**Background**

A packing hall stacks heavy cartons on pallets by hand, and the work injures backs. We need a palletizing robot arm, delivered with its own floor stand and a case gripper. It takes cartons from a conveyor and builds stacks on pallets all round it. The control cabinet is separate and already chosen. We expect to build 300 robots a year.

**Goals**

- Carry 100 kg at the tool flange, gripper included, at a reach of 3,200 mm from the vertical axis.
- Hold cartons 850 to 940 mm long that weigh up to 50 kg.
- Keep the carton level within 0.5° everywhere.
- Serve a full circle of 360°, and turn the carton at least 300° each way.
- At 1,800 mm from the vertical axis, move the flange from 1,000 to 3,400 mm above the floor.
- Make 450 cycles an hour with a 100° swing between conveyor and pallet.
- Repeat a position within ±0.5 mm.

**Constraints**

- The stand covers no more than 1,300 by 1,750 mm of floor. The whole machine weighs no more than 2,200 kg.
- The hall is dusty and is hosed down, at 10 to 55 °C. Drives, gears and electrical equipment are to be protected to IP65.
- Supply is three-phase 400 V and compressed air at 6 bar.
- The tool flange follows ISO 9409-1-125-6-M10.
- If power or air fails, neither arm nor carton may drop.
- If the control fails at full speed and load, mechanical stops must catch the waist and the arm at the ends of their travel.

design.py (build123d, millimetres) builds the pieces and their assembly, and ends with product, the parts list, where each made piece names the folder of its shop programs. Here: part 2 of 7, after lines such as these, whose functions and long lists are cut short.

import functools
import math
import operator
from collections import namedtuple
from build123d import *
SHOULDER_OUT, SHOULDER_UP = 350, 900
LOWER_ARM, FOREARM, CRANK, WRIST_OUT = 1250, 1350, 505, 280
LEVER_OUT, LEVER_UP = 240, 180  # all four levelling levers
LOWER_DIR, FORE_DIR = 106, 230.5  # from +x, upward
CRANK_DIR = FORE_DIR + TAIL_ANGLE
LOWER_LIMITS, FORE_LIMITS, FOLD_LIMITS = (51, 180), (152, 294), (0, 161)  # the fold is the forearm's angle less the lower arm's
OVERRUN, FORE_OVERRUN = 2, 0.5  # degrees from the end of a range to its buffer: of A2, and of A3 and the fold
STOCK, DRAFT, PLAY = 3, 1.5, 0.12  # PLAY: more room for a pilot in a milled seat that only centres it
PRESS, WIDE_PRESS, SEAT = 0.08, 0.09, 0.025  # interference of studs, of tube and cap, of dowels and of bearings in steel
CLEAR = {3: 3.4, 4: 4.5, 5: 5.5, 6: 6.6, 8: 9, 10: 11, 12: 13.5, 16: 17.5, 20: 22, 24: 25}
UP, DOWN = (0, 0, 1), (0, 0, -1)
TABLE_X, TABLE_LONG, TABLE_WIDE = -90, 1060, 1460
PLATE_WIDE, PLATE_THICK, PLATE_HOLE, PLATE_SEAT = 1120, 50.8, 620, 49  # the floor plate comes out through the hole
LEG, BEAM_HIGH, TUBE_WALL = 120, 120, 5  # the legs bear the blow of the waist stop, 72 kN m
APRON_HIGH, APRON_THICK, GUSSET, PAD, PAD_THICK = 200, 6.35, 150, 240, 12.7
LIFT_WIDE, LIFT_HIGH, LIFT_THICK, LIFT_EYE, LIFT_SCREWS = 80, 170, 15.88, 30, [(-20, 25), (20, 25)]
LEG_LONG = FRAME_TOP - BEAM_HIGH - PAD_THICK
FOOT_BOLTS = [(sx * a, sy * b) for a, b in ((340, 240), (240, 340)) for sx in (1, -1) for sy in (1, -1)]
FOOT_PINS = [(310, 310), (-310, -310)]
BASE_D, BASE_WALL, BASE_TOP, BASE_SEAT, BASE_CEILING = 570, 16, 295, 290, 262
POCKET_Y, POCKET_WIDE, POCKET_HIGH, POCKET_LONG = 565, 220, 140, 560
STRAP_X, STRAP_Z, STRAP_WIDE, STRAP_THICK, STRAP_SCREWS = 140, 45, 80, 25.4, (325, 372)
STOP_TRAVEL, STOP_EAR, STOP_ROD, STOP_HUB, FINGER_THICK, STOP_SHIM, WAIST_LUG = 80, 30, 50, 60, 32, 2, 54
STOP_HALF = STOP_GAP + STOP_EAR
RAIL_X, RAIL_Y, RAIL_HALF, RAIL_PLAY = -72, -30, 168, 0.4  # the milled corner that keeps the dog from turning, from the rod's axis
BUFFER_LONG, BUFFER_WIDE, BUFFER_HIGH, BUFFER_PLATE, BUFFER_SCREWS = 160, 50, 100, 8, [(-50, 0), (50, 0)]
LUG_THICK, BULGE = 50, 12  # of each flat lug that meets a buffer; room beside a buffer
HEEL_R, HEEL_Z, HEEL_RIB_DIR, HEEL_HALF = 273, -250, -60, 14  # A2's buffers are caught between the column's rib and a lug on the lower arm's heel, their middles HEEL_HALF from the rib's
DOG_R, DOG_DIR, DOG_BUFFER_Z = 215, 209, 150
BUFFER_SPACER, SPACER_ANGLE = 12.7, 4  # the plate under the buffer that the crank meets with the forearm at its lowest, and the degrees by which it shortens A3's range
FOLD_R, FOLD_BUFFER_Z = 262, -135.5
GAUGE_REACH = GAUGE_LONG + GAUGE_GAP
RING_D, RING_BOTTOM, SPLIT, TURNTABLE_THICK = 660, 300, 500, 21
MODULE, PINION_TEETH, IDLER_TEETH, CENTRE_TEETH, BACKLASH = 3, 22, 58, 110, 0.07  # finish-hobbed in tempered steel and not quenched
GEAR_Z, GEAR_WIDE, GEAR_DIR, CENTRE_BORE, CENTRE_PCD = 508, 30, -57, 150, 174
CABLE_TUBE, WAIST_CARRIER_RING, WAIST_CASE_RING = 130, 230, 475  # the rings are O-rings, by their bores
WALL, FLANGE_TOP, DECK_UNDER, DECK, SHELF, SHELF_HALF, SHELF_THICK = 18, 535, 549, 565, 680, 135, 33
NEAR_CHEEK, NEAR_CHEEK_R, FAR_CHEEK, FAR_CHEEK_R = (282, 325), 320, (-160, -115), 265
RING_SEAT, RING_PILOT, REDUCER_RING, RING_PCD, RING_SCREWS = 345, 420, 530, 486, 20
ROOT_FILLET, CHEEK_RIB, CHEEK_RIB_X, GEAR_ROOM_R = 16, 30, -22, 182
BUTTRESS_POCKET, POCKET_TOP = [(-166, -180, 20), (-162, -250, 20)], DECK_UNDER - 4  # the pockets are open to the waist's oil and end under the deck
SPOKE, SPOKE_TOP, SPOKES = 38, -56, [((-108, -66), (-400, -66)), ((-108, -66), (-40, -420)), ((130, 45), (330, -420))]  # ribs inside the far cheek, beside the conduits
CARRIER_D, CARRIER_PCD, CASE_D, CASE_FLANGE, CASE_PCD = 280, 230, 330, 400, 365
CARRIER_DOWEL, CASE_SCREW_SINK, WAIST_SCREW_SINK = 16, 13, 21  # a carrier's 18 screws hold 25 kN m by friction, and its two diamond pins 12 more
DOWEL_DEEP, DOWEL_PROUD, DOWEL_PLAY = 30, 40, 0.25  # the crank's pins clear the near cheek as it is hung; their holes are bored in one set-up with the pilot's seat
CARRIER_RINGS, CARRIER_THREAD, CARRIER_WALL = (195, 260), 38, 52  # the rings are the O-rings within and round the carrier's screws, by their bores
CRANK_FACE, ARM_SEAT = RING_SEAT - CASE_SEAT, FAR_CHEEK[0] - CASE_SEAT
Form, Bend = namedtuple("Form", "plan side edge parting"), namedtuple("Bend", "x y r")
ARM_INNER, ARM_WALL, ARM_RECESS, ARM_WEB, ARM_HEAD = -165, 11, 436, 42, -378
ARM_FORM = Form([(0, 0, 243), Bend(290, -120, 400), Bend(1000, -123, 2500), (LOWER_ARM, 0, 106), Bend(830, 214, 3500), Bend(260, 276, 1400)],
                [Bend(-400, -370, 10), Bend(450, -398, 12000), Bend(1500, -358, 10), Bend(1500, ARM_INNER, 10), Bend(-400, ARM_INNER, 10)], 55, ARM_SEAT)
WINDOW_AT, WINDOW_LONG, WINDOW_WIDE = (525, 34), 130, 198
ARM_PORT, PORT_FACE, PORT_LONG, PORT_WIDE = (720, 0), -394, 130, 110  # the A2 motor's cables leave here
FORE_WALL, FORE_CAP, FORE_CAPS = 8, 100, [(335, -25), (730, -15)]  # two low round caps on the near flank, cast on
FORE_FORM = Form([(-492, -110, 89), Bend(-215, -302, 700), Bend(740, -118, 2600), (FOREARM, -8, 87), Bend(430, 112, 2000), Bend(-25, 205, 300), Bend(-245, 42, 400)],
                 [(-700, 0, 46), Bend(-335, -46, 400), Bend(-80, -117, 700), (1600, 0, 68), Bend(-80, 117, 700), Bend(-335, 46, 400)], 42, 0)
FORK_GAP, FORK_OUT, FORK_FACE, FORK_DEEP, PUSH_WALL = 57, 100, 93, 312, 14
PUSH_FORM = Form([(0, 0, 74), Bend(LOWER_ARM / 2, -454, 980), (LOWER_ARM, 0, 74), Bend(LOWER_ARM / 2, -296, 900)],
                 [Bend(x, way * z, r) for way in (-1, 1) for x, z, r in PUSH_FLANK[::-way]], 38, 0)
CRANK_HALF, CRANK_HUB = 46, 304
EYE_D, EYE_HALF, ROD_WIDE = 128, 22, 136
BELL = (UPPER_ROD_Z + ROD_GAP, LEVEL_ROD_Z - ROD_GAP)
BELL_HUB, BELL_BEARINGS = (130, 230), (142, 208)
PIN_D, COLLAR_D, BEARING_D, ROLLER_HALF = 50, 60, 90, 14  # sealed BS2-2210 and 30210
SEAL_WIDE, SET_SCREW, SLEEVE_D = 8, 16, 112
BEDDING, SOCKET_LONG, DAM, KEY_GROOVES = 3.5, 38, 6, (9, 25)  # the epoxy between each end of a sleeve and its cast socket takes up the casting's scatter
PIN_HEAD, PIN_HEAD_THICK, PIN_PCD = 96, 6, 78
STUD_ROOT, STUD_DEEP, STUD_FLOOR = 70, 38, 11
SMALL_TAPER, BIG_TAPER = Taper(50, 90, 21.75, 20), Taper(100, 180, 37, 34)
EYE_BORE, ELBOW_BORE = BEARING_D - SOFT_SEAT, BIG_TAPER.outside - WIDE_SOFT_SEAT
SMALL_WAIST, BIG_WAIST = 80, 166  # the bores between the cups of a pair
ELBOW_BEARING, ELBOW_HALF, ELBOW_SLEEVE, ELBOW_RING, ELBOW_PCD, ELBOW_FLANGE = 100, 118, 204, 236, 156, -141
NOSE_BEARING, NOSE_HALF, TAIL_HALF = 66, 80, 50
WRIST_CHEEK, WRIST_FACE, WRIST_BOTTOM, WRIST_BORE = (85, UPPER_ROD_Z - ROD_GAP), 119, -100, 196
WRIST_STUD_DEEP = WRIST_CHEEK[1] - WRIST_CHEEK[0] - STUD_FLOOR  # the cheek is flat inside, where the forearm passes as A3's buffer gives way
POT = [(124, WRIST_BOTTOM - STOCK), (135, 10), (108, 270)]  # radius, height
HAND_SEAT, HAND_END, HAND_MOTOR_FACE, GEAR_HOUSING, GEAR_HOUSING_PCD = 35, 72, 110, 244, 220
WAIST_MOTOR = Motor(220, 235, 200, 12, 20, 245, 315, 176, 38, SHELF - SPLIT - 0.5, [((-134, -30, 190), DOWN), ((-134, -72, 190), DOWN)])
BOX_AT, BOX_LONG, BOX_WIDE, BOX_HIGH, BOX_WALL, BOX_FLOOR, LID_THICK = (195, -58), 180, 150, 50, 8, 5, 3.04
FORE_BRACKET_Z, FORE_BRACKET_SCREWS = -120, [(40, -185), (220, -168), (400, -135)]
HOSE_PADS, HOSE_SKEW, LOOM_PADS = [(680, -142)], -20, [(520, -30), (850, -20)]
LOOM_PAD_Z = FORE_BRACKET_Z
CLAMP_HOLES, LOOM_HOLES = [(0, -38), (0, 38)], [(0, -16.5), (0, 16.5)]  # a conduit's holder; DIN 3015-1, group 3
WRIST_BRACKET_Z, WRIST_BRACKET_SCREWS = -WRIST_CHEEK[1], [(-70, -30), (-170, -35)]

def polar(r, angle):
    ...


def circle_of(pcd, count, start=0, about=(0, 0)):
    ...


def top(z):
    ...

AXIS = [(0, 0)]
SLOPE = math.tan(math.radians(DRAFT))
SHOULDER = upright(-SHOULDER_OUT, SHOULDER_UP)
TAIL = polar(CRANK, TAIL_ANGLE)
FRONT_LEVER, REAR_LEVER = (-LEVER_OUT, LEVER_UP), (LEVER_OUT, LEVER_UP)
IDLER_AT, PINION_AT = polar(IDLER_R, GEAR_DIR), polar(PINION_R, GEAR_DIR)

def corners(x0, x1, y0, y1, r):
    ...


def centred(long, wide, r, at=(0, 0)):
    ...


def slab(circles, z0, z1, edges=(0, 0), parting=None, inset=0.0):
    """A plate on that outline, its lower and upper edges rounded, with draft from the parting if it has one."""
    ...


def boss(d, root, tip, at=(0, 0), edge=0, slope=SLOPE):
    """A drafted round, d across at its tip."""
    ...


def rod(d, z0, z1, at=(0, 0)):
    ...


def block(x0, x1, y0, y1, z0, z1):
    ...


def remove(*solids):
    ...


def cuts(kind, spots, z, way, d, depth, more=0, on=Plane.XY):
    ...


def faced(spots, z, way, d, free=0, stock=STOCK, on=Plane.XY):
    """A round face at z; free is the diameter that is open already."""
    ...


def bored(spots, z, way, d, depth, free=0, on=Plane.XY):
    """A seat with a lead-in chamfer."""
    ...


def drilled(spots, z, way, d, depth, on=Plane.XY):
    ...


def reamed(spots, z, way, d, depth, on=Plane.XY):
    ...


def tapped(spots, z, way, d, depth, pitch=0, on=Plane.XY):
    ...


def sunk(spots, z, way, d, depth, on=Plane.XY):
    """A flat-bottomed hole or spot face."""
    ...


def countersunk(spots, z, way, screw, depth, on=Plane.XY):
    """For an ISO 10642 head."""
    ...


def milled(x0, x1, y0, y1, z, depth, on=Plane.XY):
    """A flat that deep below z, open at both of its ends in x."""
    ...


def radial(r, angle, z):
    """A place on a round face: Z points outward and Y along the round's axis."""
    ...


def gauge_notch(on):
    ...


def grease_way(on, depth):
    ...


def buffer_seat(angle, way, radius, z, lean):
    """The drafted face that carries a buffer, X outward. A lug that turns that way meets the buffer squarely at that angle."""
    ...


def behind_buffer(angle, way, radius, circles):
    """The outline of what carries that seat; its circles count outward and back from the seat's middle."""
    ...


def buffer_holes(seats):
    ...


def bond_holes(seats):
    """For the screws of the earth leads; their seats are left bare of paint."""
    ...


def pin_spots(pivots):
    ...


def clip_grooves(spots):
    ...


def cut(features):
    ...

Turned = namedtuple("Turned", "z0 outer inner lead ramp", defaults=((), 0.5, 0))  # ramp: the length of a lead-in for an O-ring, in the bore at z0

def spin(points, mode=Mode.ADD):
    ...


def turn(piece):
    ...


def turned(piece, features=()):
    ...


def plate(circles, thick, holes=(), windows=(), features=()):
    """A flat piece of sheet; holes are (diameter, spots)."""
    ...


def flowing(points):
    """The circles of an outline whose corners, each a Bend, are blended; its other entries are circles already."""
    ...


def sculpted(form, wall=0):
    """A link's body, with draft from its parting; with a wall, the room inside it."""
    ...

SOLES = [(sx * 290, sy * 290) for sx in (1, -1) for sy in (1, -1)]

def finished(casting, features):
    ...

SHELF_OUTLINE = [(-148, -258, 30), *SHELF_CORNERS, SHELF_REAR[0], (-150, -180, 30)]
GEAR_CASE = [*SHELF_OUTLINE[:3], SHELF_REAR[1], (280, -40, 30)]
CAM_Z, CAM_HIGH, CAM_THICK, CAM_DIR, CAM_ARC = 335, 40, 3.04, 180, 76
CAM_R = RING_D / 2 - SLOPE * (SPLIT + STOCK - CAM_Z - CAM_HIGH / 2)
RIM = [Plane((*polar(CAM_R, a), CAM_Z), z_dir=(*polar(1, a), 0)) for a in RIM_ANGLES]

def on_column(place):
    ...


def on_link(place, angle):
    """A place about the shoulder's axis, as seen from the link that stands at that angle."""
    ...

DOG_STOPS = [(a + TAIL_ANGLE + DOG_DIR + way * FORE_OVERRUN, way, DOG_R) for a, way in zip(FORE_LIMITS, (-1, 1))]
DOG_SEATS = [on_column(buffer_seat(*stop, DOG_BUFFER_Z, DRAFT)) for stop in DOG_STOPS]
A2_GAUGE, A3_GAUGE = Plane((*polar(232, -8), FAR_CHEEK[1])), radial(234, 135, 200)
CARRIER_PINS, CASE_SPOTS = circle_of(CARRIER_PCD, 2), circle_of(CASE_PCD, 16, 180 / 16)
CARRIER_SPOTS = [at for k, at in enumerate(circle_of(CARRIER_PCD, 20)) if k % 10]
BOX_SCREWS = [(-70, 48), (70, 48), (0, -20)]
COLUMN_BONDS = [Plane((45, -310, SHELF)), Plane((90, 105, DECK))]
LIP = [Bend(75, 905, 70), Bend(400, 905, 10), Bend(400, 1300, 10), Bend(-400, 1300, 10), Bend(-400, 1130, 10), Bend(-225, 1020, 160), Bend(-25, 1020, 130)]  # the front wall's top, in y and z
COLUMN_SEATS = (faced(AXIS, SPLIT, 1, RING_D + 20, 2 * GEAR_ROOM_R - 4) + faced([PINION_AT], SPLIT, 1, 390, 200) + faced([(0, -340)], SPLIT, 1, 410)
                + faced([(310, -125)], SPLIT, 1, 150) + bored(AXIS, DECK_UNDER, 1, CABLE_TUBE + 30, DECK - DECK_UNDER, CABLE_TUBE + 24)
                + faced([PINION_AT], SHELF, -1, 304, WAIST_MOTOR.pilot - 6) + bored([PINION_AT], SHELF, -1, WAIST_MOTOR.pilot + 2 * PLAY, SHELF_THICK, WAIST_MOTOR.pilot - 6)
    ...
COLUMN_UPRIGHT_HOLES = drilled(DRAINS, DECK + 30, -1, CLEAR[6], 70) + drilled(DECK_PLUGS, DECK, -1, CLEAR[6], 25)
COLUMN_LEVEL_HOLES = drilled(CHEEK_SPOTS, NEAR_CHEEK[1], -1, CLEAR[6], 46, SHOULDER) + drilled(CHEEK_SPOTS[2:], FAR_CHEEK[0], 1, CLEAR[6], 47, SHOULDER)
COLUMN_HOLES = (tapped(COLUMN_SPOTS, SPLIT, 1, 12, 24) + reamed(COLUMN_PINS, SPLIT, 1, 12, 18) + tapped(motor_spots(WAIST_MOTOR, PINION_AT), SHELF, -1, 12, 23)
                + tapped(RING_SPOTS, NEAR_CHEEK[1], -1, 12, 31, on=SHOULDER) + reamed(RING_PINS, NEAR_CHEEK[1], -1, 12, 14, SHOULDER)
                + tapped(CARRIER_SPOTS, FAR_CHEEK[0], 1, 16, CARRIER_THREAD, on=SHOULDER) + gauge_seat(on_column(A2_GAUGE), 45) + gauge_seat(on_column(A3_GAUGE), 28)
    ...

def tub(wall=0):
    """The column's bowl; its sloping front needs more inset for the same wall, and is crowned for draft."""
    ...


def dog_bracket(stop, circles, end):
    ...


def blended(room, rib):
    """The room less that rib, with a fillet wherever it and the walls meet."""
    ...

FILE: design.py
def heel_rib():
    """The stop of A2, a wedge between the far cheek and the deck, under the lower arm's hub"""
    flank = [Vector(out, BUFFER_HIGH / 2 + r).rotate(Axis.Z, -HEEL_HALF) for out, r in ((HEEL_R - 14, 12), (HEEL_R + 30, 12))]
    half = [(at.X, at.Y, 12) for at in flank] + [(420, flank[1].Y, 12)]
    end = HEEL_Z - BUFFER_LONG / 2
    with BuildPart() as part:
        add(slab(half + [(x, -y, r) for x, y, r in half[::-1]], end - 6, FAR_CHEEK[0] + 5, (8, 0), FAR_CHEEK[0] + 5, SLOPE * (HEEL_Z - FAR_CHEEK[0])))
        add(Plane.XZ * slab([(200, end + 35, 40), (HEEL_R + 20, end + 35, 40), (420, -215, 40), (420, -150, 40), (200, -150, 40)], -100, 100), mode=Mode.INTERSECT)
    return SHOULDER * (Rot(0, 0, HEEL_RIB_DIR) * part.part) & block(-RING_D, 0, 0, RING_D, DECK - 14, SHOULDER_UP)


def gear_room():
    """Round the centre gear, and under the shelf for idler and pinion. Pockets between ribs lighten the deck under the cheeks."""
    bottom, (x, y) = SPLIT - STOCK, PINION_AT
    with BuildPart() as part:
        add(slab([(0, 0, GEAR_ROOM_R), (10, -235, 35), (x - 72, y - 74, 26), (x + 74, y - 74, 26), (x + 74, -180, 26), (95, 35, 178)], bottom, DECK_UNDER, (0, 8), bottom))
        add(slab([(-108, -264, 32), (x - 100, y - 100, 32), (x + 100, y - 100, 32), (x + 100, -182, 32), (-110, -182, 32)], FLANGE_TOP, SHELF - SHELF_THICK, (0, 10), FLANGE_TOP, 14))
        with PolarLocations(0, 5, 105, 150):
            add(slab([(212, -26, 14), (268, -42, 14), (268, 42, 14), (212, 26, 14)], bottom, POCKET_TOP, (0, 10), bottom))
        add(slab(BUTTRESS_POCKET, bottom, POCKET_TOP, (0, 10), bottom))
        remove(COLUMN_BONDS[1] * boss(24, -1, DECK_UNDER - DECK - 5, edge=2))  # it keeps the earth screw's hole blind
    return part.part


@functools.cache
def column_casting():
    """Its walls have draft along the shoulder's axis. Ribs and buttress are"""
    far, bottom = 1300, SPLIT - STOCK
    shelf = slab(SHELF_OUTLINE, bottom, SHELF, (0, 10))
    knee = (26, -8, 66)
    (*knee_at, knee_r), = behind_buffer(*DOG_STOPS[1], [knee])
    buttress = dog_bracket(DOG_STOPS[1], [(-12, 12, 12), (26, -16, -16), (75, -400, 12), (83, -400, 12), knee, (-12, 43, 12)], DOG_BUFFER_Z - BUFFER_LONG / 2 - 6)
    buttress &= block(-far, far, -far, far, DECK - 12, far)
    bracket = dog_bracket(DOG_STOPS[0], [(-14, 12, 12), (90, 12, 12), (40, 150, 12), (-70, 150, 12)], CRANK_HALF + 5)
    rib = Plane.YZ * slab([(60, 480, 20), (331, 480, 20), (60, 1120, 20)], CHEEK_RIB_X - CHEEK_RIB / 2, CHEEK_RIB_X + CHEEK_RIB / 2)
    rib = rib.draft(rib.faces().filter_by(Axis.X), Plane((0, 230, 0), z_dir=(0, 1, 0)), DRAFT)
    rib = rib.fillet(10, [e for face in rib.faces().sort_by(SortBy.AREA)[-2:] for e in face.edges()])
    spokes = [SHOULDER * slab([(*at, SPOKE / 2) for at in ends], FAR_CHEEK[0], SPOKE_TOP, (0, 12), FAR_CHEEK[1]) for ends in SPOKES]
    rim = SHOULDER * slab([(-290, 200, 20), (-370, 200, 20), (-370, -200, 20), (-290, -60, 20)], FAR_CHEEK[0], DOG_BUFFER_Z - BUFFER_LONG / 2 - 3, (0, 8), 0)
    crank_room = block(-far, far, -NEAR_CHEEK[0], -FAR_CHEEK[1], DECK, far)
    with BuildPart() as arm_room:
        with BuildSketch(Plane.YZ):
            Polygon((-FAR_CHEEK[0], DECK), (400, DECK - SLOPE * (400 + FAR_CHEEK[0])), (400, far), (-FAR_CHEEK[0], far), align=None)
        extrude(amount=far, both=True)
    with BuildPart() as part:
        add(tub())
        remove(functools.reduce(operator.and_, [blended(crank_room, web) for web in (shelf, buttress, bracket, rim, *spokes)], tub(WALL)))
        remove(blended(arm_room.part, rib))
        remove(Plane.XZ * slab([(70, DECK + 70, 70), (far, DECK + 70, 70), (far, far, 70), (-20, far, 70)], -far, far) - SHOULDER * boss(2 * (knee_r + ROOT_FILLET + 8), 0, 400, knee_at))  # open back
        remove(Plane.YZ * slab(flowing(LIP), -far, far) - block(-SHOULDER_OUT, far, -100, -FAR_CHEEK[1], 0, far))
        add(SHOULDER * slab([(0, 0, NEAR_CHEEK_R), (*REAR_LEVER, 62)], NEAR_CHEEK[0], NEAR_CHEEK[1] - 3, (0, 14), NEAR_CHEEK[0]))
        add(SHOULDER * boss(REDUCER_RING + 4, NEAR_CHEEK[1] - 5, NEAR_CHEEK[1] + STOCK))
        add(SHOULDER * slab([(*polar(300, 142), 40), (-250, 235, 24)], NEAR_CHEEK[0], NEAR_CHEEK[1] - 20, (0, 5), NEAR_CHEEK[0]))  # horn
        add(SHOULDER * slab([(0, 0, FAR_CHEEK_R), (20, DECK - SHOULDER_UP + 30, 35), (235, DECK - SHOULDER_UP + 30, 35)], *FAR_CHEEK, parting=FAR_CHEEK[1]))
        add(SHOULDER * boss(CARRIER_D + 36, FAR_CHEEK[0] + 5, FAR_CHEEK[0] - 4 - STOCK))
        add(SHOULDER * boss(CARRIER_PCD + 32, FAR_CHEEK[1] - 1, FAR_CHEEK[0] + CARRIER_WALL, edge=4))
        add(heel_rib())
        remove(DOG_SEATS[1] * (Plane.YZ.rotated((0, -32, 0)) * slab(corners(-160, FORK_OUT + 6 - DOG_BUFFER_Z, -200, -25, 40), -110, 130)))  # the push rod's fork comes down here
        add(on_column(A3_GAUGE) * slab(corners(-17, 45, -17, NEAR_CHEEK[0] + 20 - A3_GAUGE.origin.Z, 8), -28, 0))
        add([shelf, slab(GEAR_CASE, bottom, DECK)])
        add(slab(corners(-45, 45, 285, RING_D / 2 + 2, 5), bottom, DECK_UNDER, (0, 4)))  # datum pad
        add(slab(centred(WAIST_MOTOR.square + 8, WAIST_MOTOR.square + 8, 24, PINION_AT), SHELF - 5, SHELF + STOCK))
        for x, y in BOX_SCREWS:
            add(boss(26, DECK - 1, DECK + 10, (BOX_AT[0] + x, BOX_AT[1] + y), 2))
        remove(SHOULDER * boss(110, -RING_D, FAR_CHEEK[1] - 2, (4, -404), 12))  # it thins the knot of cheek, deck and front wall
        remove(gear_room(), rod(CABLE_TUBE + 36, DECK, SHELF))
        remove(boss(CABLE_TUBE + 23, FLANGE_TOP, DECK + 1), boss(WAIST_MOTOR.pilot - 8, SHELF - SHELF_THICK - 5, SHELF + STOCK, PINION_AT))
        remove(SHOULDER * boss(RING_PILOT - 9, NEAR_CHEEK[1] + STOCK, NEAR_CHEEK[0]))
    return part.part


def make_column():
    return finished(column_casting(), COLUMN_UPRIGHT_HOLES + COLUMN_LEVEL_HOLES + COLUMN_SEATS + COLUMN_HOLES)


def make_buffer_spacer():
    """It stops the crank before the upper rod meets the bell crank's hub."""
    return plate(centred(BUFFER_LONG, BUFFER_WIDE, 6), BUFFER_SPACER, [(CLEAR[8], BUFFER_SCREWS)])


# ======== Lower arm

ELBOW = [(LOWER_ARM, 0)]
ELBOW_SPOTS = circle_of(ELBOW_PCD, 8, 22.5)
HEAD_COVER = [(LOWER_ARM - 110, 0, 72), (LOWER_ARM, 0, 72)]
HEAD_SCREWS = [(LOWER_ARM + x, y) for x in (-110, 0) for y in (-60, 60)]
INSERT_SCREWS = [(x, y) for x in (-35, 35) for y in (-WINDOW_WIDE / 2 - 10, WINDOW_WIDE / 2 + 10)]
WINDOW_SCREWS = [(WINDOW_AT[0] + x, WINDOW_AT[1] + y) for x, y in INSERT_SCREWS]
WINDOW_FACE = ARM_INNER - 3
ARM_FEED_POSTS = [polar(240, a) for a in (5, 70)]
PORT_SCREWS = [(x, y) for x in (-48, 48) for y in (-42, 42)]
PORT_SEAT = Plane((*ARM_PORT, PORT_FACE), x_dir=(-1, 0, 0), z_dir=DOWN)
ARM_BONDS = [Plane((ARM_PORT[0] + 110, ARM_PORT[1], PORT_FACE), z_dir=DOWN), Plane((LOWER_ARM - 25, 25, FAR_CHEEK[0] - 48), z_dir=DOWN)]
ARM_NOTCH = on_link(A2_GAUGE, LOWER_DIR)
FOLD_LUG = Pos(LOWER_ARM - FOLD_R, 0, FOLD_BUFFER_Z)  # for the forearm's buffers
HEELS = [(Rot(0, 0, HEEL_RIB_DIR - a - way * (HEEL_HALF + OVERRUN)), way) for a, way in zip(LOWER_LIMITS, (-1, 1))]
HEEL_BUFFER = Plane(HEELS[0][0] * Plane((HEEL_R, BUFFER_HIGH / 2, HEEL_Z), x_dir=UP, z_dir=(0, -1, 0)).location)
HEEL_LUG = [(190, 30, 10), (255, 42, 48), (140, 165, 10)]  # behind a buffer's seat: outward, and back from the buffer's middle
ARM_SEATS = (bored(AXIS, ARM_SEAT + ARM_WEB, -1, CASE_D + PLAY, ARM_WEB + STOCK, CASE_D - 10) + cuts("groove", AXIS, ARM_SEAT, -1, CASE_FLANGE + 6, STOCK + 1, CASE_D)
             + faced(ELBOW, FAR_CHEEK[0], -1, 210) + bored(ELBOW, FAR_CHEEK[0], -1, BIG_TAPER.bore, 21))
ARM_HOLES = (tapped(CASE_SPOTS, ARM_SEAT, 1, 16, ARM_WEB + 4) + tapped([(LOWER_ARM + x, y) for x, y in ELBOW_SPOTS], FAR_CHEEK[0], -1, 16, 34)
             + tapped(HEAD_SCREWS, ARM_HEAD, 1, 6, 14) + tapped(WINDOW_SCREWS, WINDOW_FACE, -1, 6, 16) + gauge_notch(ARM_NOTCH)
             + tapped(PORT_SCREWS, 0, -1, 6, 13, on=PORT_SEAT) + bond_holes(ARM_BONDS) + buffer_holes([HEEL_BUFFER]))


def heel_lug(turn, way):
    """It swells out of the hub, and ends in a flat for its buffer."""
    lug = slab([(x, -way * y, r) for x, y, r in HEEL_LUG[::-way]], HEEL_Z - BUFFER_LONG / 2 - 6, ARM_INNER - 2, (7, 5), ARM_SEAT)
    return turn * lug.split(Plane((0, -way * BUFFER_HIGH / 2, 0), z_dir=(0, -way, 0)))


@functools.cache
def lower_arm_skin():
    with BuildPart() as part:
        add(sculpted(ARM_FORM))
        add([heel_lug(*heel) for heel in HEELS])
        remove(boss(ARM_RECESS - 8, -400, ARM_SEAT - STOCK, edge=6), boss(ARM_RECESS - 8, -150, ARM_SEAT + ARM_WEB, edge=10))
        remove(boss(CASE_D - 10, ARM_SEAT + ARM_WEB, ARM_SEAT), boss(CASE_D - 10, ARM_SEAT - STOCK, ARM_SEAT))
        add(boss(196, ARM_SEAT + 20, FAR_CHEEK[0] + STOCK, ELBOW[0]))
        add(slab(HEAD_COVER, ARM_HEAD, ARM_HEAD + 40, (3, 0), ARM_HEAD + 40, -4))
        add(slab(centred(WINDOW_LONG + 30, WINDOW_WIDE + 46, 20, WINDOW_AT), WINDOW_FACE - 24, WINDOW_FACE, parting=WINDOW_FACE - 24))
        remove(slab(centred(WINDOW_LONG + 36, WINDOW_WIDE + 52, 20, WINDOW_AT), WINDOW_FACE, ARM_INNER + 5, parting=ARM_INNER + 5))
        add([PORT_SEAT * slab(centred(PORT_LONG + 6, PORT_WIDE + 6, 12), -20, 0, (0, 2), -20), ARM_BONDS[0] * boss(30, -20, 0, edge=3)])
        remove(slab(centred(BUFFER_LONG + 40, 190, 20, (LOWER_ARM - FOLD_R, 0)), ARM_INNER - BULGE, ARM_INNER + 10, (8, 0), ARM_INNER + 10))  # the forearm's buffers bulge here
        root = ARM_SEAT - FOLD_BUFFER_Z
        add(FOLD_LUG * slab(centred(BUFFER_LONG, LUG_THICK, 6), root, BUFFER_WIDE / 2 - 5, (0, 3), root, root * SLOPE))
        add(ARM_NOTCH * boss(30, ARM_SEAT - FAR_CHEEK[1], -GAUGE_REACH, edge=3))
    return part.part


def lower_arm_prints():
    """They leave the window, the opening in the head and the motor cables' port."""
    return [slab(centred(WINDOW_LONG, WINDOW_WIDE, 14, WINDOW_AT), WINDOW_FACE - 40, WINDOW_FACE + 40, parting=WINDOW_FACE - 40),
            slab(HEAD_COVER, ARM_HEAD - 60, ARM_HEAD + 50, parting=ARM_HEAD + 50, inset=23), boss(70, ARM_HEAD + 30, ARM_HEAD - 60, ARM_PORT)]


@functools.cache
def lower_arm_core():
    with BuildPart() as part:
        add(sculpted(ARM_FORM, ARM_WALL))
        remove(rod(ARM_RECESS + 2 * ARM_WALL, -400, -150), block(-300, 130, -300, 0, -400, -150), block(-300, 70, -10, 300, -400, -150),
               boss(200, -150, FAR_CHEEK[0] - 48, ELBOW[0], 8), *[rod(72, -400, -150, at) for at in ARM_FEED_POSTS])
        remove(block(WINDOW_AT[0] - WINDOW_LONG / 2 - 25, WINDOW_AT[0] + WINDOW_LONG / 2 + 15, -300, 300, ARM_INNER - 2 * BULGE, 0))  # the window's rim
        x = FOLD_LUG.position.X  # a thicker wall and two ribs behind the lug
        remove(block(x - 110, x + 110, -300, 300, ARM_INNER - 2 * BULGE, 0), *[Plane.XZ * slab([(x + u, ARM_INNER - 55, 10), (x + u, 0, 15)], -300, 300) for u in (-50, 50)])
        add(lower_arm_prints())
    return part.part


def cored(skin, *cores):
    with BuildPart() as part:
        add(skin)
        remove(*cores)
    return part.part


def make_lower_arm():
    return finished(cored(lower_arm_skin(), lower_arm_core()), ARM_SEATS + ARM_HOLES)



NOSE = [(FOREARM, 0)]
HOSE_SEATS = [Plane(Plane((x, y, 0), x_dir=(1, 0, 0), z_dir=(0, -1, 0)).location * Rot(0, 0, HOSE_SKEW)) for x, y in HOSE_PADS]
LOOM_SEATS = [Plane((x, y, LOOM_PAD_Z), x_dir=(1, 0, 0), z_dir=DOWN) for x, y in LOOM_PADS]
FOLD_STOPS = [(180 - fold + way * FORE_OVERRUN, way) for fold, way in zip(FOLD_LIMITS, (1, -1))]
FOLD_BUFFERS = [buffer_seat(a, way, FOLD_R, FOLD_BUFFER_Z, DRAFT) for a, way in FOLD_STOPS]  # on two posts
FOLD_POST = 56
FORE_BONDS = [Plane((x, -62, -104), z_dir=DOWN) for x in (655, 715)]
FOLD_POSTS = [Rot(0, 0, a) * Pos(FOLD_R, way * (LUG_THICK / 2 + BUFFER_HIGH + FOLD_POST / 2)) for a, way in FOLD_STOPS]
FORE_HOLES = (tapped(FORE_BRACKET_SCREWS, FORE_BRACKET_Z, 1, 8, 18) + [c for on in HOSE_SEATS for c in tapped(CLAMP_HOLES, 0, -1, 6, 14, on=on)]
              + [c for on in LOOM_SEATS for c in tapped(LOOM_HOLES, 0, -1, 6, 18, on=on)] + buffer_holes(FOLD_BUFFERS) + bond_holes(FORE_BONDS))
ELBOW_SOCKET, NOSE_SOCKET, TAIL_SOCKET = FORE_SOCKETS = [(ELBOW_SLEEVE, (0, 0), ELBOW_HALF - 2), (SLEEVE_D, NOSE[0], NOSE_HALF - 2), (SLEEVE_D, TAIL, TAIL_HALF - 2)]


def socket_end(d, at, half, way=1):
    """It widens outward, so that the two beddings lock their sleeve endwise."""
    return boss(d + 2 * BEDDING, way * half, way * (half - SOCKET_LONG), at)


def key_grooves(d, at, half):
    """Round each end of a sleeve: two that its bedding fills, and one for the dam that shuts the gap off from the shell."""
    return [c for way in (1, -1) for deep, wide in (*[(deep, 4) for deep in KEY_GROOVES], (SOCKET_LONG - DAM, DAM)) for c in cuts("neck", AXIS, way * (half - deep), -way, d - 3, wide, d + 1)]


def resin_ways(sleeve, d, at, half):
    """A port in each end of the sleeve leads to the groove next to the dam. The resin rises from there, drives the air out at the gap's open mouth, and shows all round it."""
    floor, ends = half - KEY_GROOVES[-1] - 2, ((1, sleeve.outer[-1][1]), (-1, sleeve.z0))
    return [c for way, end in ends for c in drilled([(d / 2 - 5.5, 0)], end, -way, 4, abs(end) - floor + 2) + drilled(AXIS, 0, -1, 3, 4, radial(d / 2 - 1.5, 0, way * floor))]


@functools.cache
def forearm_skin():
    with BuildPart() as part:
        add(sculpted(FORE_FORM))
        for d, at, half in FORE_SOCKETS:
            add([boss(d + (40 if d > SLEEVE_D else 30), way * 5, way * half, at, 3) for way in (1, -1)])
        add([boss(38, -60, FORE_BRACKET_Z, at, 3) for at in FORE_BRACKET_SCREWS])
        add([boss(58, -60, LOOM_PAD_Z, at, 3) for at in LOOM_PADS])
        add([on * boss(26, -40, 0, edge=3) for on in FORE_BONDS])
        (nose, _, thin), (elbow, thick, _) = FORE_FORM.side[3:5]
        taper = (thick - thin) / (nose - elbow)
        add([Plane((x, y, thick - taper * (x - elbow)), z_dir=(taper, 0, 1)) * boss(FORE_CAP, -3, 2, slope=0.2) for x, y in FORE_CAPS])
        add([slab(corners(x - 30, x + 30, y, y + 40, 6), -50, 50, (3, 3), 0) for x, y in HOSE_PADS])
        with Locations(FOLD_POSTS):
            add(slab(centred(BUFFER_LONG + 6, FOLD_POST, 5), FOLD_BUFFER_Z - BUFFER_WIDE / 2, -10, (2, 0), 0, SLOPE * FOLD_BUFFER_Z))
    return part.part


@functools.cache
def forearm_core():
    """The room inside; it leaves the sockets of the sleeves, each with a collar in both walls."""
    with BuildPart() as part:
        add(sculpted(FORE_FORM, FORE_WALL))
        with Locations(FOLD_POSTS):  # a web from wall to wall under each post
            remove(slab(centred(BUFFER_LONG, FOLD_POST - 8, 14), -130, 130, parting=-130))
        for d, at, half in FORE_SOCKETS:
            remove(*[boss(d + 24, way * 130, way * (half - SOCKET_LONG), at, 3) for way in (1, -1)])
            add([socket_end(d, at, half, way) for way in (1, -1)])
    return part.part


def make_forearm():
    return finished(cored(forearm_skin(), forearm_core()), FORE_HOLES)


# ======== Crank and push rod

CRANK_PIN = [(CRANK, 0)]
CRANK_OUTLINE = [(0, 0, 205), (490, -720, -640), (CRANK, 0, 72), (468, 714, -640)]
CRANK_SEATS = (faced(AXIS, CRANK_FACE + 4, -1, CRANK_HUB + 10, 170) + bored(AXIS, CRANK_FACE + 4, -1, CARRIER_D + PLAY, 4, 170)
               + bored(CARRIER_PINS, CRANK_FACE, -1, CARRIER_DOWEL, DOWEL_DEEP))
CRANK_EYE = bored(CRANK_PIN, CRANK_HALF, -1, EYE_BORE, 2 * CRANK_HALF, BEARING_D - 8) + clip_grooves(CRANK_PIN)
CRANK_NOTCH = on_link(A3_GAUGE, CRANK_DIR)
CRANK_HOLES = tapped(CARRIER_SPOTS, CRANK_FACE, -1, 16, CARRIER_THREAD) + gauge_notch(CRANK_NOTCH)


@functools.cache
def crank_skin():
    with BuildPart() as part:
        add(slab(CRANK_OUTLINE, -CRANK_HALF, CRANK_HALF, (14, 14), 0))
        add(boss(CRANK_HUB, 20, CRANK_FACE + 4 + STOCK))
        add([boss(12, 1 - CRANK_HALF, -CRANK_HALF - 2, at) for at in (polar(183, 130), polar(183, -130), (CRANK - 62, 0))])  # it lies on these to be bored
        tip = corners(0, DOG_R + BUFFER_WIDE / 2, -LUG_THICK / 2, LUG_THICK / 2, 6)[1:3]
        dog = [(120, -50, 10), (182, -LUG_THICK / 2 - 60, -60), *tip, (182, LUG_THICK / 2 + 60, -60), (120, 50, 10)]  # for the buffers
        add(Rot(0, 0, DOG_DIR) * slab(dog, 0, DOG_BUFFER_Z + BUFFER_LONG / 2, (0, 4), 0, -SLOPE * DOG_BUFFER_Z))
        rib = [CRANK_NOTCH.from_local_coords((0, 0, -GAUGE_REACH - back)) for back in (18, 55)]  # for the gauge's notch
        add(slab([(at.X, at.Y, 18) for at in rib], 20, rib[0].Z + 20, (0, 4), 0, -SLOPE * rib[0].Z))
    return part.part

@functools.cache
def crank_cores():
    flange, end = CRANK_FACE - CARRIER_WALL, CRANK_FACE + 4 + STOCK
    with BuildPart() as hub:
        spin([(0, -CRANK_HALF), (176, -CRANK_HALF), (176, 20), (138, 34), (138, flange - 7), (131, flange), (90, flange), (90, end), (0, end)])
        remove(Rot(0, 0, DOG_DIR) * slab(corners(112, 220, -120, 120, 30), CRANK_HALF, flange, (25, 0), flange))  # a thicker wall behind the dog, fluted where the two meet
        add(rod(44, 0, flange, polar(104, DOG_DIR)))
    pocket = [(215, -86, 25), (405, -32, 28), (405, 32, 28), (215, 86, 25)]
    return hub.part, rod(BEARING_D - 8, -CRANK_HALF, CRANK_HALF, CRANK_PIN[0]), slab(pocket, -CRANK_HALF, CRANK_HALF - 18, (0, 10))


def make_crank():
    return finished(cored(crank_skin(), *crank_cores()), CRANK_SEATS + CRANK_EYE + CRANK_HOLES)


ROD_ENDS = [(0, 0), (LOWER_ARM, 0)]
PUSH_FEED_POSTS = [(x, -158) for x in (FORK_DEEP + 10, LOWER_ARM - FORK_DEEP - 10)]
PUSH_TOOLING_SPOTS = [(150, -78), (LOWER_ARM / 2, -222), (LOWER_ARM - 150, -78)]
PUSH_HOLES = [c for way in (1, -1) for c in drilled(PUSH_TOOLING_SPOTS, way * FORK_OUT, -way, CLEAR[6], 50)]
PUSH_PIN_HOLES = tapped(pin_spots(ROD_ENDS), FORK_FACE, -1, 6, 16)
PUSH_SEATS = (faced(ROD_ENDS, FORK_FACE, -1, PIN_HEAD + 4, stock=9) + faced(ROD_ENDS, -FORK_FACE, 1, 78, stock=9)
              + bored(ROD_ENDS, FORK_FACE, -1, COLLAR_D, FORK_FACE - FORK_GAP) + bored(ROD_ENDS, -FORK_FACE, 1, COLLAR_D, FORK_FACE - FORK_GAP))


@functools.cache
def push_rod_skin():
    return sculpted(PUSH_FORM)


def fork_gaps():
    """Each reaches past the casting as a print, with draft from the parting."""
    ends = ((-130, FORK_DEEP), (LOWER_ARM - FORK_DEEP, LOWER_ARM + 130))
    bed = slab(corners(-110, LOWER_ARM + 110, -285, 95, 20), -60, 60, parting=0)
    return [Plane.XZ * slab(corners(x0, x1, -FORK_GAP, FORK_GAP, 36), -100, 290) & bed for x0, x1 in ends]


@functools.cache
def push_rod_core():
    """The room inside, and the gaps of both forks as its prints."""
    with BuildPart() as part:
        add(sculpted(PUSH_FORM, PUSH_WALL))
        add(Plane.XZ * slab([(FORK_DEEP - 20, 0, 30), (FORK_DEEP + 130, 0, 100), (LOWER_ARM - FORK_DEEP - 130, 0, 100), (LOWER_ARM - FORK_DEEP + 20, 0, 30),
                             (LOWER_ARM - FORK_DEEP - 130, 0, 100), (FORK_DEEP + 130, 0, 100)], -100, 400), mode=Mode.INTERSECT)
        remove(*[rod(60, -FORK_OUT, FORK_OUT, at) for at in PUSH_FEED_POSTS])
        add(fork_gaps())
    return part.part


def make_push_rod():
    return finished(cored(push_rod_skin(), push_rod_core()), PUSH_HOLES + PUSH_SEATS + PUSH_PIN_HOLES)


# ======== Levelling links

def eye_seats(spots):
    return (faced(spots, EYE_HALF, -1, EYE_D, stock=5) + faced(spots, -EYE_HALF, 1, EYE_D, stock=5)
            + bored(spots, EYE_HALF, -1, EYE_BORE, 2 * EYE_HALF, BEARING_D - 10) + clip_grooves(spots))


def stud_seat(at, face, way, deep=STUD_DEEP):
    return faced([at], face, way, 110) + bored([at], face, way, STUD_ROOT, deep)


def stud_screw_hole(at, face, way, deep=STUD_DEEP):
    """From behind: the screw draws the stud onto the floor of its seat."""
    return countersunk([at], face + way * (deep + STUD_FLOOR), -way, 12, STUD_FLOOR + 1)


def eye_holes(spots):
    return [boss(BEARING_D - 10, way * 30, 0, at) for at in spots for way in (1, -1)]


LEVEL_HALF = 24
LEVEL_OUTLINE = [(0, 0, 70), (45, -92, 76), (LOWER_ARM / 2, 700, 1036), (LOWER_ARM - 45, -92, 76), (LOWER_ARM, 0, 70), (LOWER_ARM / 2, 560, -707)]
LEVEL_RECESS = [(150, -118, 52), (LOWER_ARM / 2, 640, 944), (LOWER_ARM - 150, -118, 52), (LOWER_ARM / 2, 560, -740)]
LEVEL_SEATS = eye_seats(ROD_ENDS)
UPPER_ENDS = [(0, 0), (FOREARM, 0)]
UPPER_SEATS = eye_seats(UPPER_ENDS)
UPPER_RELIEF = [Bend(400, ROD_WIDE / 2, 200), Bend(280, 39, 400), Bend(160, ROD_WIDE / 2, 200)]  # the bell crank's hub comes in here as A3's buffer gives way


@functools.cache
def levelling_rod_casting():
    with BuildPart() as part:
        add(slab(LEVEL_OUTLINE, -LEVEL_HALF, LEVEL_HALF, (9, 9), 0))
        remove(slab(LEVEL_RECESS, 12, LEVEL_HALF, (10, 0), LEVEL_HALF), slab(LEVEL_RECESS, -LEVEL_HALF, -1, (0, 10), -LEVEL_HALF))
        remove(*eye_holes(ROD_ENDS))
    return part.part


def make_levelling_rod():
    return finished(levelling_rod_casting(), LEVEL_SEATS)


def upper_rod_outline(short=0):
    return flowing([(short, 0, ROD_WIDE / 2), (FOREARM - short, 0, ROD_WIDE / 2), *UPPER_RELIEF])


@functools.cache
def upper_rod_casting():
    half = EYE_HALF - 1
    with BuildPart() as part:
        add(slab(upper_rod_outline(), -half, half, (8, 8), 0))
        add([boss(116, way * 10, way * (EYE_HALF + STOCK), at) for at in UPPER_ENDS for way in (1, -1)])
        remove(slab(upper_rod_outline(130), -half, -1, (0, 8), -half, 16))  # hollow back
        remove(*eye_holes(UPPER_ENDS))
    return part.part


def make_upper_rod():
    return finished(upper_rod_casting(), UPPER_SEATS)


BELL_OUTLINE = [(0, 0, 88), (*REAR_LEVER, 84), (20, -700, 986), (-LEVER_OUT - 12, LEVER_UP - 10, 94), (-215, -42, -105)]
BELL_SEATS = (faced(AXIS, BELL_HUB[1], -1, 150, 70) + bored(AXIS, BELL_HUB[1], -1, EYE_BORE, BELL_HUB[1] - BELL_BEARINGS[1] + SMALL_TAPER.wide, 74)
              + faced(AXIS, BELL_HUB[0], 1, 150, 70) + bored(AXIS, BELL_HUB[0], 1, EYE_BORE, BELL_BEARINGS[0] - BELL_HUB[0] + SMALL_TAPER.wide, 74)
              + bored(AXIS, BELL_BEARINGS[0] + SMALL_TAPER.wide, 1, SMALL_WAIST, BELL_BEARINGS[1] - BELL_BEARINGS[0] - 2 * SMALL_TAPER.wide + 1, 74)
              + stud_seat(REAR_LEVER, BELL[1], -1) + stud_seat(FRONT_LEVER, BELL[0], 1))
BELL_NIPPLE = radial(63.3, -20, 169)
BELL_HOLES = stud_screw_hole(REAR_LEVER, BELL[1], -1) + stud_screw_hole(FRONT_LEVER, BELL[0], 1) + grease_way(BELL_NIPPLE, 33)


@functools.cache
def bell_crank_casting():
    middle = sum(BELL) / 2
    with BuildPart() as part:
        add(slab(BELL_OUTLINE, BELL[0] + 1, BELL[1] - 1, (10, 18), middle))
        add([boss(130, middle, BELL_HUB[1] + STOCK), boss(124, middle, BELL_HUB[0] - STOCK)])
        add([boss(96, middle, BELL[1] + STOCK, REAR_LEVER), boss(96, middle, BELL[0] - STOCK, FRONT_LEVER)])
        remove(slab([(0, 125, 36), (130, 200, 44), (-130, 200, 44)], BELL[0], middle - 1, (0, 8), BELL[0]))  # hollow back
        remove(*[boss(SMALL_WAIST - 2 * STOCK, end, middle) for end in (BELL_HUB[1] + STOCK, BELL_HUB[0] - STOCK)])
    return part.part


def make_bell_crank():
    return finished(bell_crank_casting(), BELL_SEATS + BELL_HOLES)


# ======== Wrist housing

WRIST_AXIS = Plane((-WRIST_OUT, 0, 0), x_dir=(1, 0, 0), z_dir=(0, 1, 0))
POT_MOUTH = Plane((-412, 102, 0), z_dir=(-0.35, 1, -0.48))
HOUSING_SPOTS = circle_of(GEAR_HOUSING_PCD, 8, 22.5)
WRIST_SEATS = (faced(AXIS, WRIST_FACE, -1, PIN_HEAD + 4, stock=8) + faced(AXIS, -WRIST_FACE, 1, 78, stock=8)
               + bored(AXIS, WRIST_FACE, -1, COLLAR_D, WRIST_FACE - WRIST_CHEEK[0]) + bored(AXIS, -WRIST_FACE, 1, COLLAR_D, WRIST_FACE - WRIST_CHEEK[0])
               + stud_seat(FRONT_LEVER, WRIST_CHEEK[1], -1, WRIST_STUD_DEEP)
               + faced(AXIS, WRIST_BOTTOM, 1, 260, WRIST_BORE - 6, on=WRIST_AXIS) + bored(AXIS, WRIST_BOTTOM, 1, WRIST_BORE, 32, WRIST_BORE - 6, WRIST_AXIS))
CHEEK_SCREW = [(-215, -65)]  # it closes a spare place for a hose clip
WRIST_BOND = Plane((-245, 58, -WRIST_CHEEK[1]), z_dir=DOWN)
WRIST_HOLES = (tapped(HOUSING_SPOTS, WRIST_BOTTOM, 1, 10, 22, on=WRIST_AXIS) + tapped(WRIST_BRACKET_SCREWS, WRIST_BRACKET_Z, 1, 8, 18)
               + stud_screw_hole(FRONT_LEVER, WRIST_CHEEK[1], -1, WRIST_STUD_DEEP) + tapped(CHEEK_SCREW, WRIST_CHEEK[1], -1, 6, 14)
               + tapped(pin_spots(AXIS), WRIST_FACE, -1, 6, 16) + bond_holes([WRIST_BOND]))


def pot(wall=0):
    points = [(r - wall, 0, z) for r, z in POT]
    ends = [points[2], (0, 0, POT[2][1]), (0, 0, POT[0][1]), points[0]]
    return WRIST_AXIS * Solid.revolve(Face(Wire([Edge.make_three_point_arc(*points), *map(Edge.make_line, ends, ends[1:])])), 360, Axis.Z)


@functools.cache
def wrist_casting():
    inner, outer = WRIST_CHEEK
    with BuildPart() as part:
        add(pot())
        add(block(-500, 0, -200, 300, -outer, outer), mode=Mode.INTERSECT)
        split(bisect_by=POT_MOUTH, keep=Keep.BOTTOM)
        add(slab([(0, 10, 90), (-75, 122, 76), (-148, 232, -36), (*FRONT_LEVER, 66), (-262, -38, 52)], inner, outer, (6, 14), inner))
        add(slab([(0, 10, 90), (-250, 48, 52), (-262, -38, 52)], -outer, -inner, (14, 6), -inner))
        remove(pot(10) & block(-500, 0, WRIST_BOTTOM + 32, 400, -inner - 12, inner))
        remove(slab(corners(-230, 0, 5, 400, 20), -inner, inner))  # the forearm swings here
        add(boss(96, outer - 10, outer + STOCK, FRONT_LEVER))
        remove(slab([(-168, 18, 28), (-201, 109, 124), (-104, 106, 28), (-71, 15, 124)], inner - 5, 150, parting=150))  # window
        remove(WRIST_AXIS * rod(WRIST_BORE - 6, WRIST_BOTTOM - STOCK, WRIST_BOTTOM + 32), WRIST_AXIS * rod(WRIST_BORE + 4, WRIST_BOTTOM + 32, WRIST_BOTTOM + 40))
    return part.part


def make_wrist_housing():
    return finished(wrist_casting(), WRIST_SEATS + WRIST_HOLES)


def make_rating_plate():
    """A foil on the pot's front; its lettering is left off."""
    with BuildPart() as part:
        add(pot(-0.5))
        add(WRIST_AXIS * (radial(100, 208, -66) * slab(centred(90, 54, 4), 0, 50)), mode=Mode.INTERSECT)
        remove(pot())
    return part.part


# ======== Table and fork pocket; the base has pads for a second pocket, which is fitted for transport

def tube_section(wide, high, long):
    with BuildPart() as part:
        with BuildSketch():
            RectangleRounded(wide, high, 2 * TUBE_WALL)
            RectangleRounded(wide - 2 * TUBE_WALL, high - 2 * TUBE_WALL, TUBE_WALL, mode=Mode.SUBTRACT)
        extrude(amount=long)
    return part.part


TABLE_LEG, LONG_BEAM, CROSS_BEAM = (LEG, LEG, LEG_LONG), (LEG, BEAM_HIGH, TABLE_WIDE), (LEG, BEAM_HIGH, TABLE_LONG - 2 * LEG)
FORK_POCKET = (POCKET_WIDE, POCKET_HIGH, POCKET_LONG)
VENT = drilled([(0, 60)], LEG / 2, -1, 6, TUBE_WALL + 1, Plane.YZ)
LIFT_SEATS = [Plane((TABLE_X + way * (TABLE_LONG / 2 - 10 - LIFT_WIDE / 2), -way * PLATE_WIDE / 2, 0), x_dir=(way, 0, 0), z_dir=(0, -way, 0)) for way in (1, -1)]  # on the plate's ends
LIFT_HOLES = drilled(LIFT_SCREWS, LIFT_THICK, -1, CLEAR[12], LIFT_THICK + 1)
STRAP_HOLES = drilled([(0, y) for y in STRAP_SCREWS], STRAP_THICK, -1, CLEAR[16], STRAP_THICK + 1)
PLATE_SEATS = faced(SOLES, PLATE_SEAT, -1, 224, stock=PLATE_THICK - PLATE_SEAT)
PLATE_HOLES = (tapped(FOOT_BOLTS, PLATE_SEAT, -1, 24, PLATE_SEAT + 6) + reamed(FOOT_PINS, PLATE_SEAT, -1, 16, PLATE_SEAT + 1)
               + [c for on in LIFT_SEATS for c in tapped(LIFT_SCREWS, 0, -1, 12, 24, on=on)])


def make_table_leg():
    return finished(tube_section(*TABLE_LEG), VENT)


def make_long_beam():
    return finished(tube_section(*LONG_BEAM), VENT)


def make_cross_beam():
    return finished(tube_section(*CROSS_BEAM), VENT)


def make_fork_pocket():
    return tube_section(*FORK_POCKET)


def make_table_plate():
    return plate(centred(TABLE_LONG, PLATE_WIDE, 10, (TABLE_X, 0)), PLATE_THICK, [(PLATE_HOLE, AXIS)], features=PLATE_SEATS + PLATE_HOLES)


def make_lifting_lug():
    """The pair lifts the table alone."""
    crown = LIFT_EYE / 2 + LIFT_THICK + 1
    foot = corners(-LIFT_WIDE / 2, LIFT_WIDE / 2, 0, PLATE_THICK, 4)
    return plate([*foot[:3], (0, LIFT_HIGH - crown, crown), foot[3]], LIFT_THICK, windows=[[(0, y, LIFT_EYE / 2) for y in (80, LIFT_HIGH - crown)]], features=LIFT_HOLES)


def make_table_foot():
    return plate(centred(PAD, PAD, 12), PAD_THICK, [(18, circle_of(PAD, 4, 45))])


def make_apron():
    return plate(centred(TABLE_LONG, APRON_HIGH, 4), APRON_THICK)


def make_gusset():
    with BuildPart() as part:
        with BuildSketch():
            Polygon((12, 0), (GUSSET, 0), (GUSSET, 12), (12, GUSSET), (0, GUSSET), (0, 12), align=None)
        extrude(amount=APRON_THICK)
    return part.part


def make_pocket_strap():
    return plate(corners(-STRAP_WIDE / 2, STRAP_WIDE / 2, STRAP_SCREWS[0] - 25, POCKET_Y + POCKET_WIDE / 2 - 15, 6), STRAP_THICK, features=STRAP_HOLES)


# ======== Waist: stop, tube and gears

CROSS = Plane.XZ.rotated((0, 0, 180))  # its z is the piece's y
STOP_END = STOP_HALF + 0.2
STOP_SHAFT = Turned(-STOP_END, [(STOP_ROD - 0.2, STOP_END)], lead=0.3)
STOP_SHAFT_ENDS = tapped(AXIS, STOP_END, -1, 20, 35) + tapped(AXIS, -STOP_END, 1, 20, 35)
STOP_CAP_THICK = 20
STOP_CAP = Turned(0, [(90, 3), (130, STOP_CAP_THICK)], lead=2)
STOP_CAP_HOLE = countersunk(AXIS, STOP_CAP_THICK, -1, 20, STOP_CAP_THICK + 1)
DOG_X, DOG_Y, FINGER_ROOT = (-99, 48), (-66, 48), -54
DOG_BORE = bored(AXIS, STOP_HUB / 2, -1, STOP_ROD, STOP_HUB + 0.6)
DOG_FLATS = [c for way in (1, -1) for c in milled(DOG_Y[0] - 12, DOG_Y[1] + 12, *sorted((-way * FINGER_ROOT, way * (3 - DOG_X[0]))), STOP_HUB / 2, (STOP_HUB - FINGER_THICK) / 2,
                                                  Plane((0, 0, 0), x_dir=(0, 1, 0), z_dir=(0, 0, way)))]
DOG_NOTCH = milled(-FINGER_THICK, FINGER_THICK, -RAIL_X - RAIL_PLAY, 3 - DOG_X[0], -DOG_Y[0], RAIL_Y + RAIL_PLAY - DOG_Y[0], Plane((0, 0, 0), x_dir=UP, z_dir=(0, -1, 0)))
MOUTH_SEAT, MOUTH_LONG, MOUTH_BEAD = CABLE_TUBE - 9, 32, 5
WAIST_TUBE = Turned(BASE_CEILING, [(CABLE_TUBE + WIDE_PRESS, DECK + 4)], [(MOUTH_SEAT, BASE_CEILING + MOUTH_LONG + 4), (CABLE_TUBE - 10, DECK - MOUTH_LONG), (MOUTH_SEAT, DECK + 4)], 1.5)
TUBE_GROOVES = [c for end, way in ((BASE_CEILING, 1), (DECK + 4, -1)) for c in cuts("groove", AXIS, end + way * (MOUTH_LONG - MOUTH_BEAD - 0.3), way, MOUTH_SEAT + 2, MOUTH_BEAD + 1, MOUTH_SEAT)]
# The mouth keeps the cables off the tube's steel rim. Its twelve fingers snap into the tube's groove
TUBE_MOUTH = Turned(-MOUTH_LONG, [(MOUTH_SEAT + 1.4, 0), (CABLE_TUBE - 1, 10)], [(MOUTH_SEAT - 5.4, 0), (CABLE_TUBE - 22, 10)], 1.3)
MOUTH_NECK = cuts("neck", AXIS, 0, -1, MOUTH_SEAT - 0.4, MOUTH_LONG - MOUTH_BEAD, MOUTH_SEAT + 2)
MOUTH_SLOTS = sunk(circle_of(MOUTH_SEAT - 2, 12), -MOUTH_LONG, 1, 9.525, MOUTH_LONG - 3)
IDLER_BEARING = (GEAR_Z + 4, GEAR_Z + 24.6)  # 3205
IDLER_STUB = Turned(SPLIT - 28, [(20.04, SPLIT), (32, IDLER_BEARING[0]), (25, IDLER_BEARING[1] - 0.3)])
IDLER_STUB_HOLE = tapped(AXIS, IDLER_BEARING[1] - 0.3, -1, 10, 19)
GEAR_TOP, CENTRE_WEB = GEAR_Z + GEAR_WIDE, GEAR_Z + 14
PINION_BORE, PINION_KEY = 28, (8, 17.3)  # DIN 6885: width, and the keyway's floor from the axis
PINION = Turned(SPLIT, [(41, GEAR_Z), (MODULE * (PINION_TEETH + 2), GEAR_TOP + 2)], [(PINION_BORE, GEAR_TOP + 2)])
IDLER = Turned(GEAR_Z, [(MODULE * (IDLER_TEETH + 2), GEAR_TOP)], [(46, IDLER_BEARING[0]), (52 - SEAT, GEAR_TOP)])
IDLER_GROOVE = cuts("groove", AXIS, IDLER_BEARING[1] + 2.15, -1, 55, 2.15, 52)
CENTRE_GEAR = Turned(GEAR_Z, [(MODULE * (CENTRE_TEETH + 2), GEAR_TOP)], [(CENTRE_BORE, CENTRE_WEB), (290, GEAR_TOP)])
CENTRE_SPOTS = circle_of(CENTRE_PCD, 6)
CENTRE_HOLES = drilled(CENTRE_SPOTS, CENTRE_WEB, -1, CLEAR[8], 15)


def make_stop_rod():
    return turned(STOP_SHAFT, STOP_SHAFT_ENDS)


def make_stop_cap():
    return turned(STOP_CAP, STOP_CAP_HOLE)


def make_stop_dog():
    return finished(block(*DOG_X, *DOG_Y, -STOP_HUB / 2, STOP_HUB / 2), DOG_BORE + DOG_FLATS + DOG_NOTCH)


def make_cable_tube():
    return turned(WAIST_TUBE, TUBE_GROOVES)


def make_tube_mouth():
    return turned(TUBE_MOUTH, MOUTH_NECK + MOUTH_SLOTS)


def make_idler_shaft():
    return turned(IDLER_STUB, IDLER_STUB_HOLE)


def gear(blank, teeth, features=()):
    """Involute teeth of 20 degrees, one of them on the X axis."""
    angle = math.radians(20)
    pitch = MODULE * teeth / 2
    base, root, tip = pitch * math.cos(angle), pitch - 1.25 * MODULE, pitch + 1.1 * MODULE
    involute = lambda a: math.tan(a) - a
    half = lambda r: math.degrees((math.pi * MODULE / 2 - BACKLASH) / (2 * pitch) + involute(angle) - involute(math.acos(min(base / r, 1))))
    radii = [root + (tip - root) * k / 7 for k in range(8)]
    edges = []
    for k in range(teeth):
        rise, fall = ([polar(r, 360 * k / teeth + way * half(r)) for r in radii] for way in (-1, 1))
        edges += [Edge.make_spline([Vector(p) for p in rise]), Edge.make_line(rise[-1], fall[-1]), Edge.make_spline([Vector(p) for p in fall[::-1]]),
                  Edge.make_line(fall[0], polar(root, 360 * (k + 1) / teeth - half(root)))]
    with BuildPart() as part:
        turn(blank)
        extrude(top(blank.z0 - 1) * Face(Wire(edges)), GEAR_TOP + 4 - blank.z0, UP, mode=Mode.INTERSECT)
        if features:
            cut(features)
    return part.part


def make_pinion():
    return cored(gear(PINION, PINION_TEETH), block(0, PINION_KEY[1], -PINION_KEY[0] / 2, PINION_KEY[0] / 2, SPLIT, GEAR_TOP + 2))


def make_idler_gear():
    return gear(IDLER, IDLER_TEETH, IDLER_GROOVE)


def make_centre_gear():
    return gear(CENTRE_GEAR, CENTRE_TEETH, CENTRE_HOLES)


CAM_HOLES = [c for on in RIM[:3] for c in drilled(AXIS, CAM_THICK, -1, CLEAR[8], CAM_THICK + 1, on)]


def make_zone_cam():
    with BuildPart() as part:
        with BuildSketch(Plane.XZ.rotated((0, 0, CAM_DIR - CAM_ARC / 2))):
            with Locations((CAM_R + CAM_THICK / 2, CAM_Z)):
                Rectangle(CAM_THICK, CAM_HIGH)
        revolve(axis=Axis.Z, revolution_arc=CAM_ARC)
        cut(CAM_HOLES)
    return part.part


# ======== Shoulder: reducer ring and motor flanges

FIT = 0.05  # off a pilot
RING_BACK = NEAR_CHEEK[1] - 25
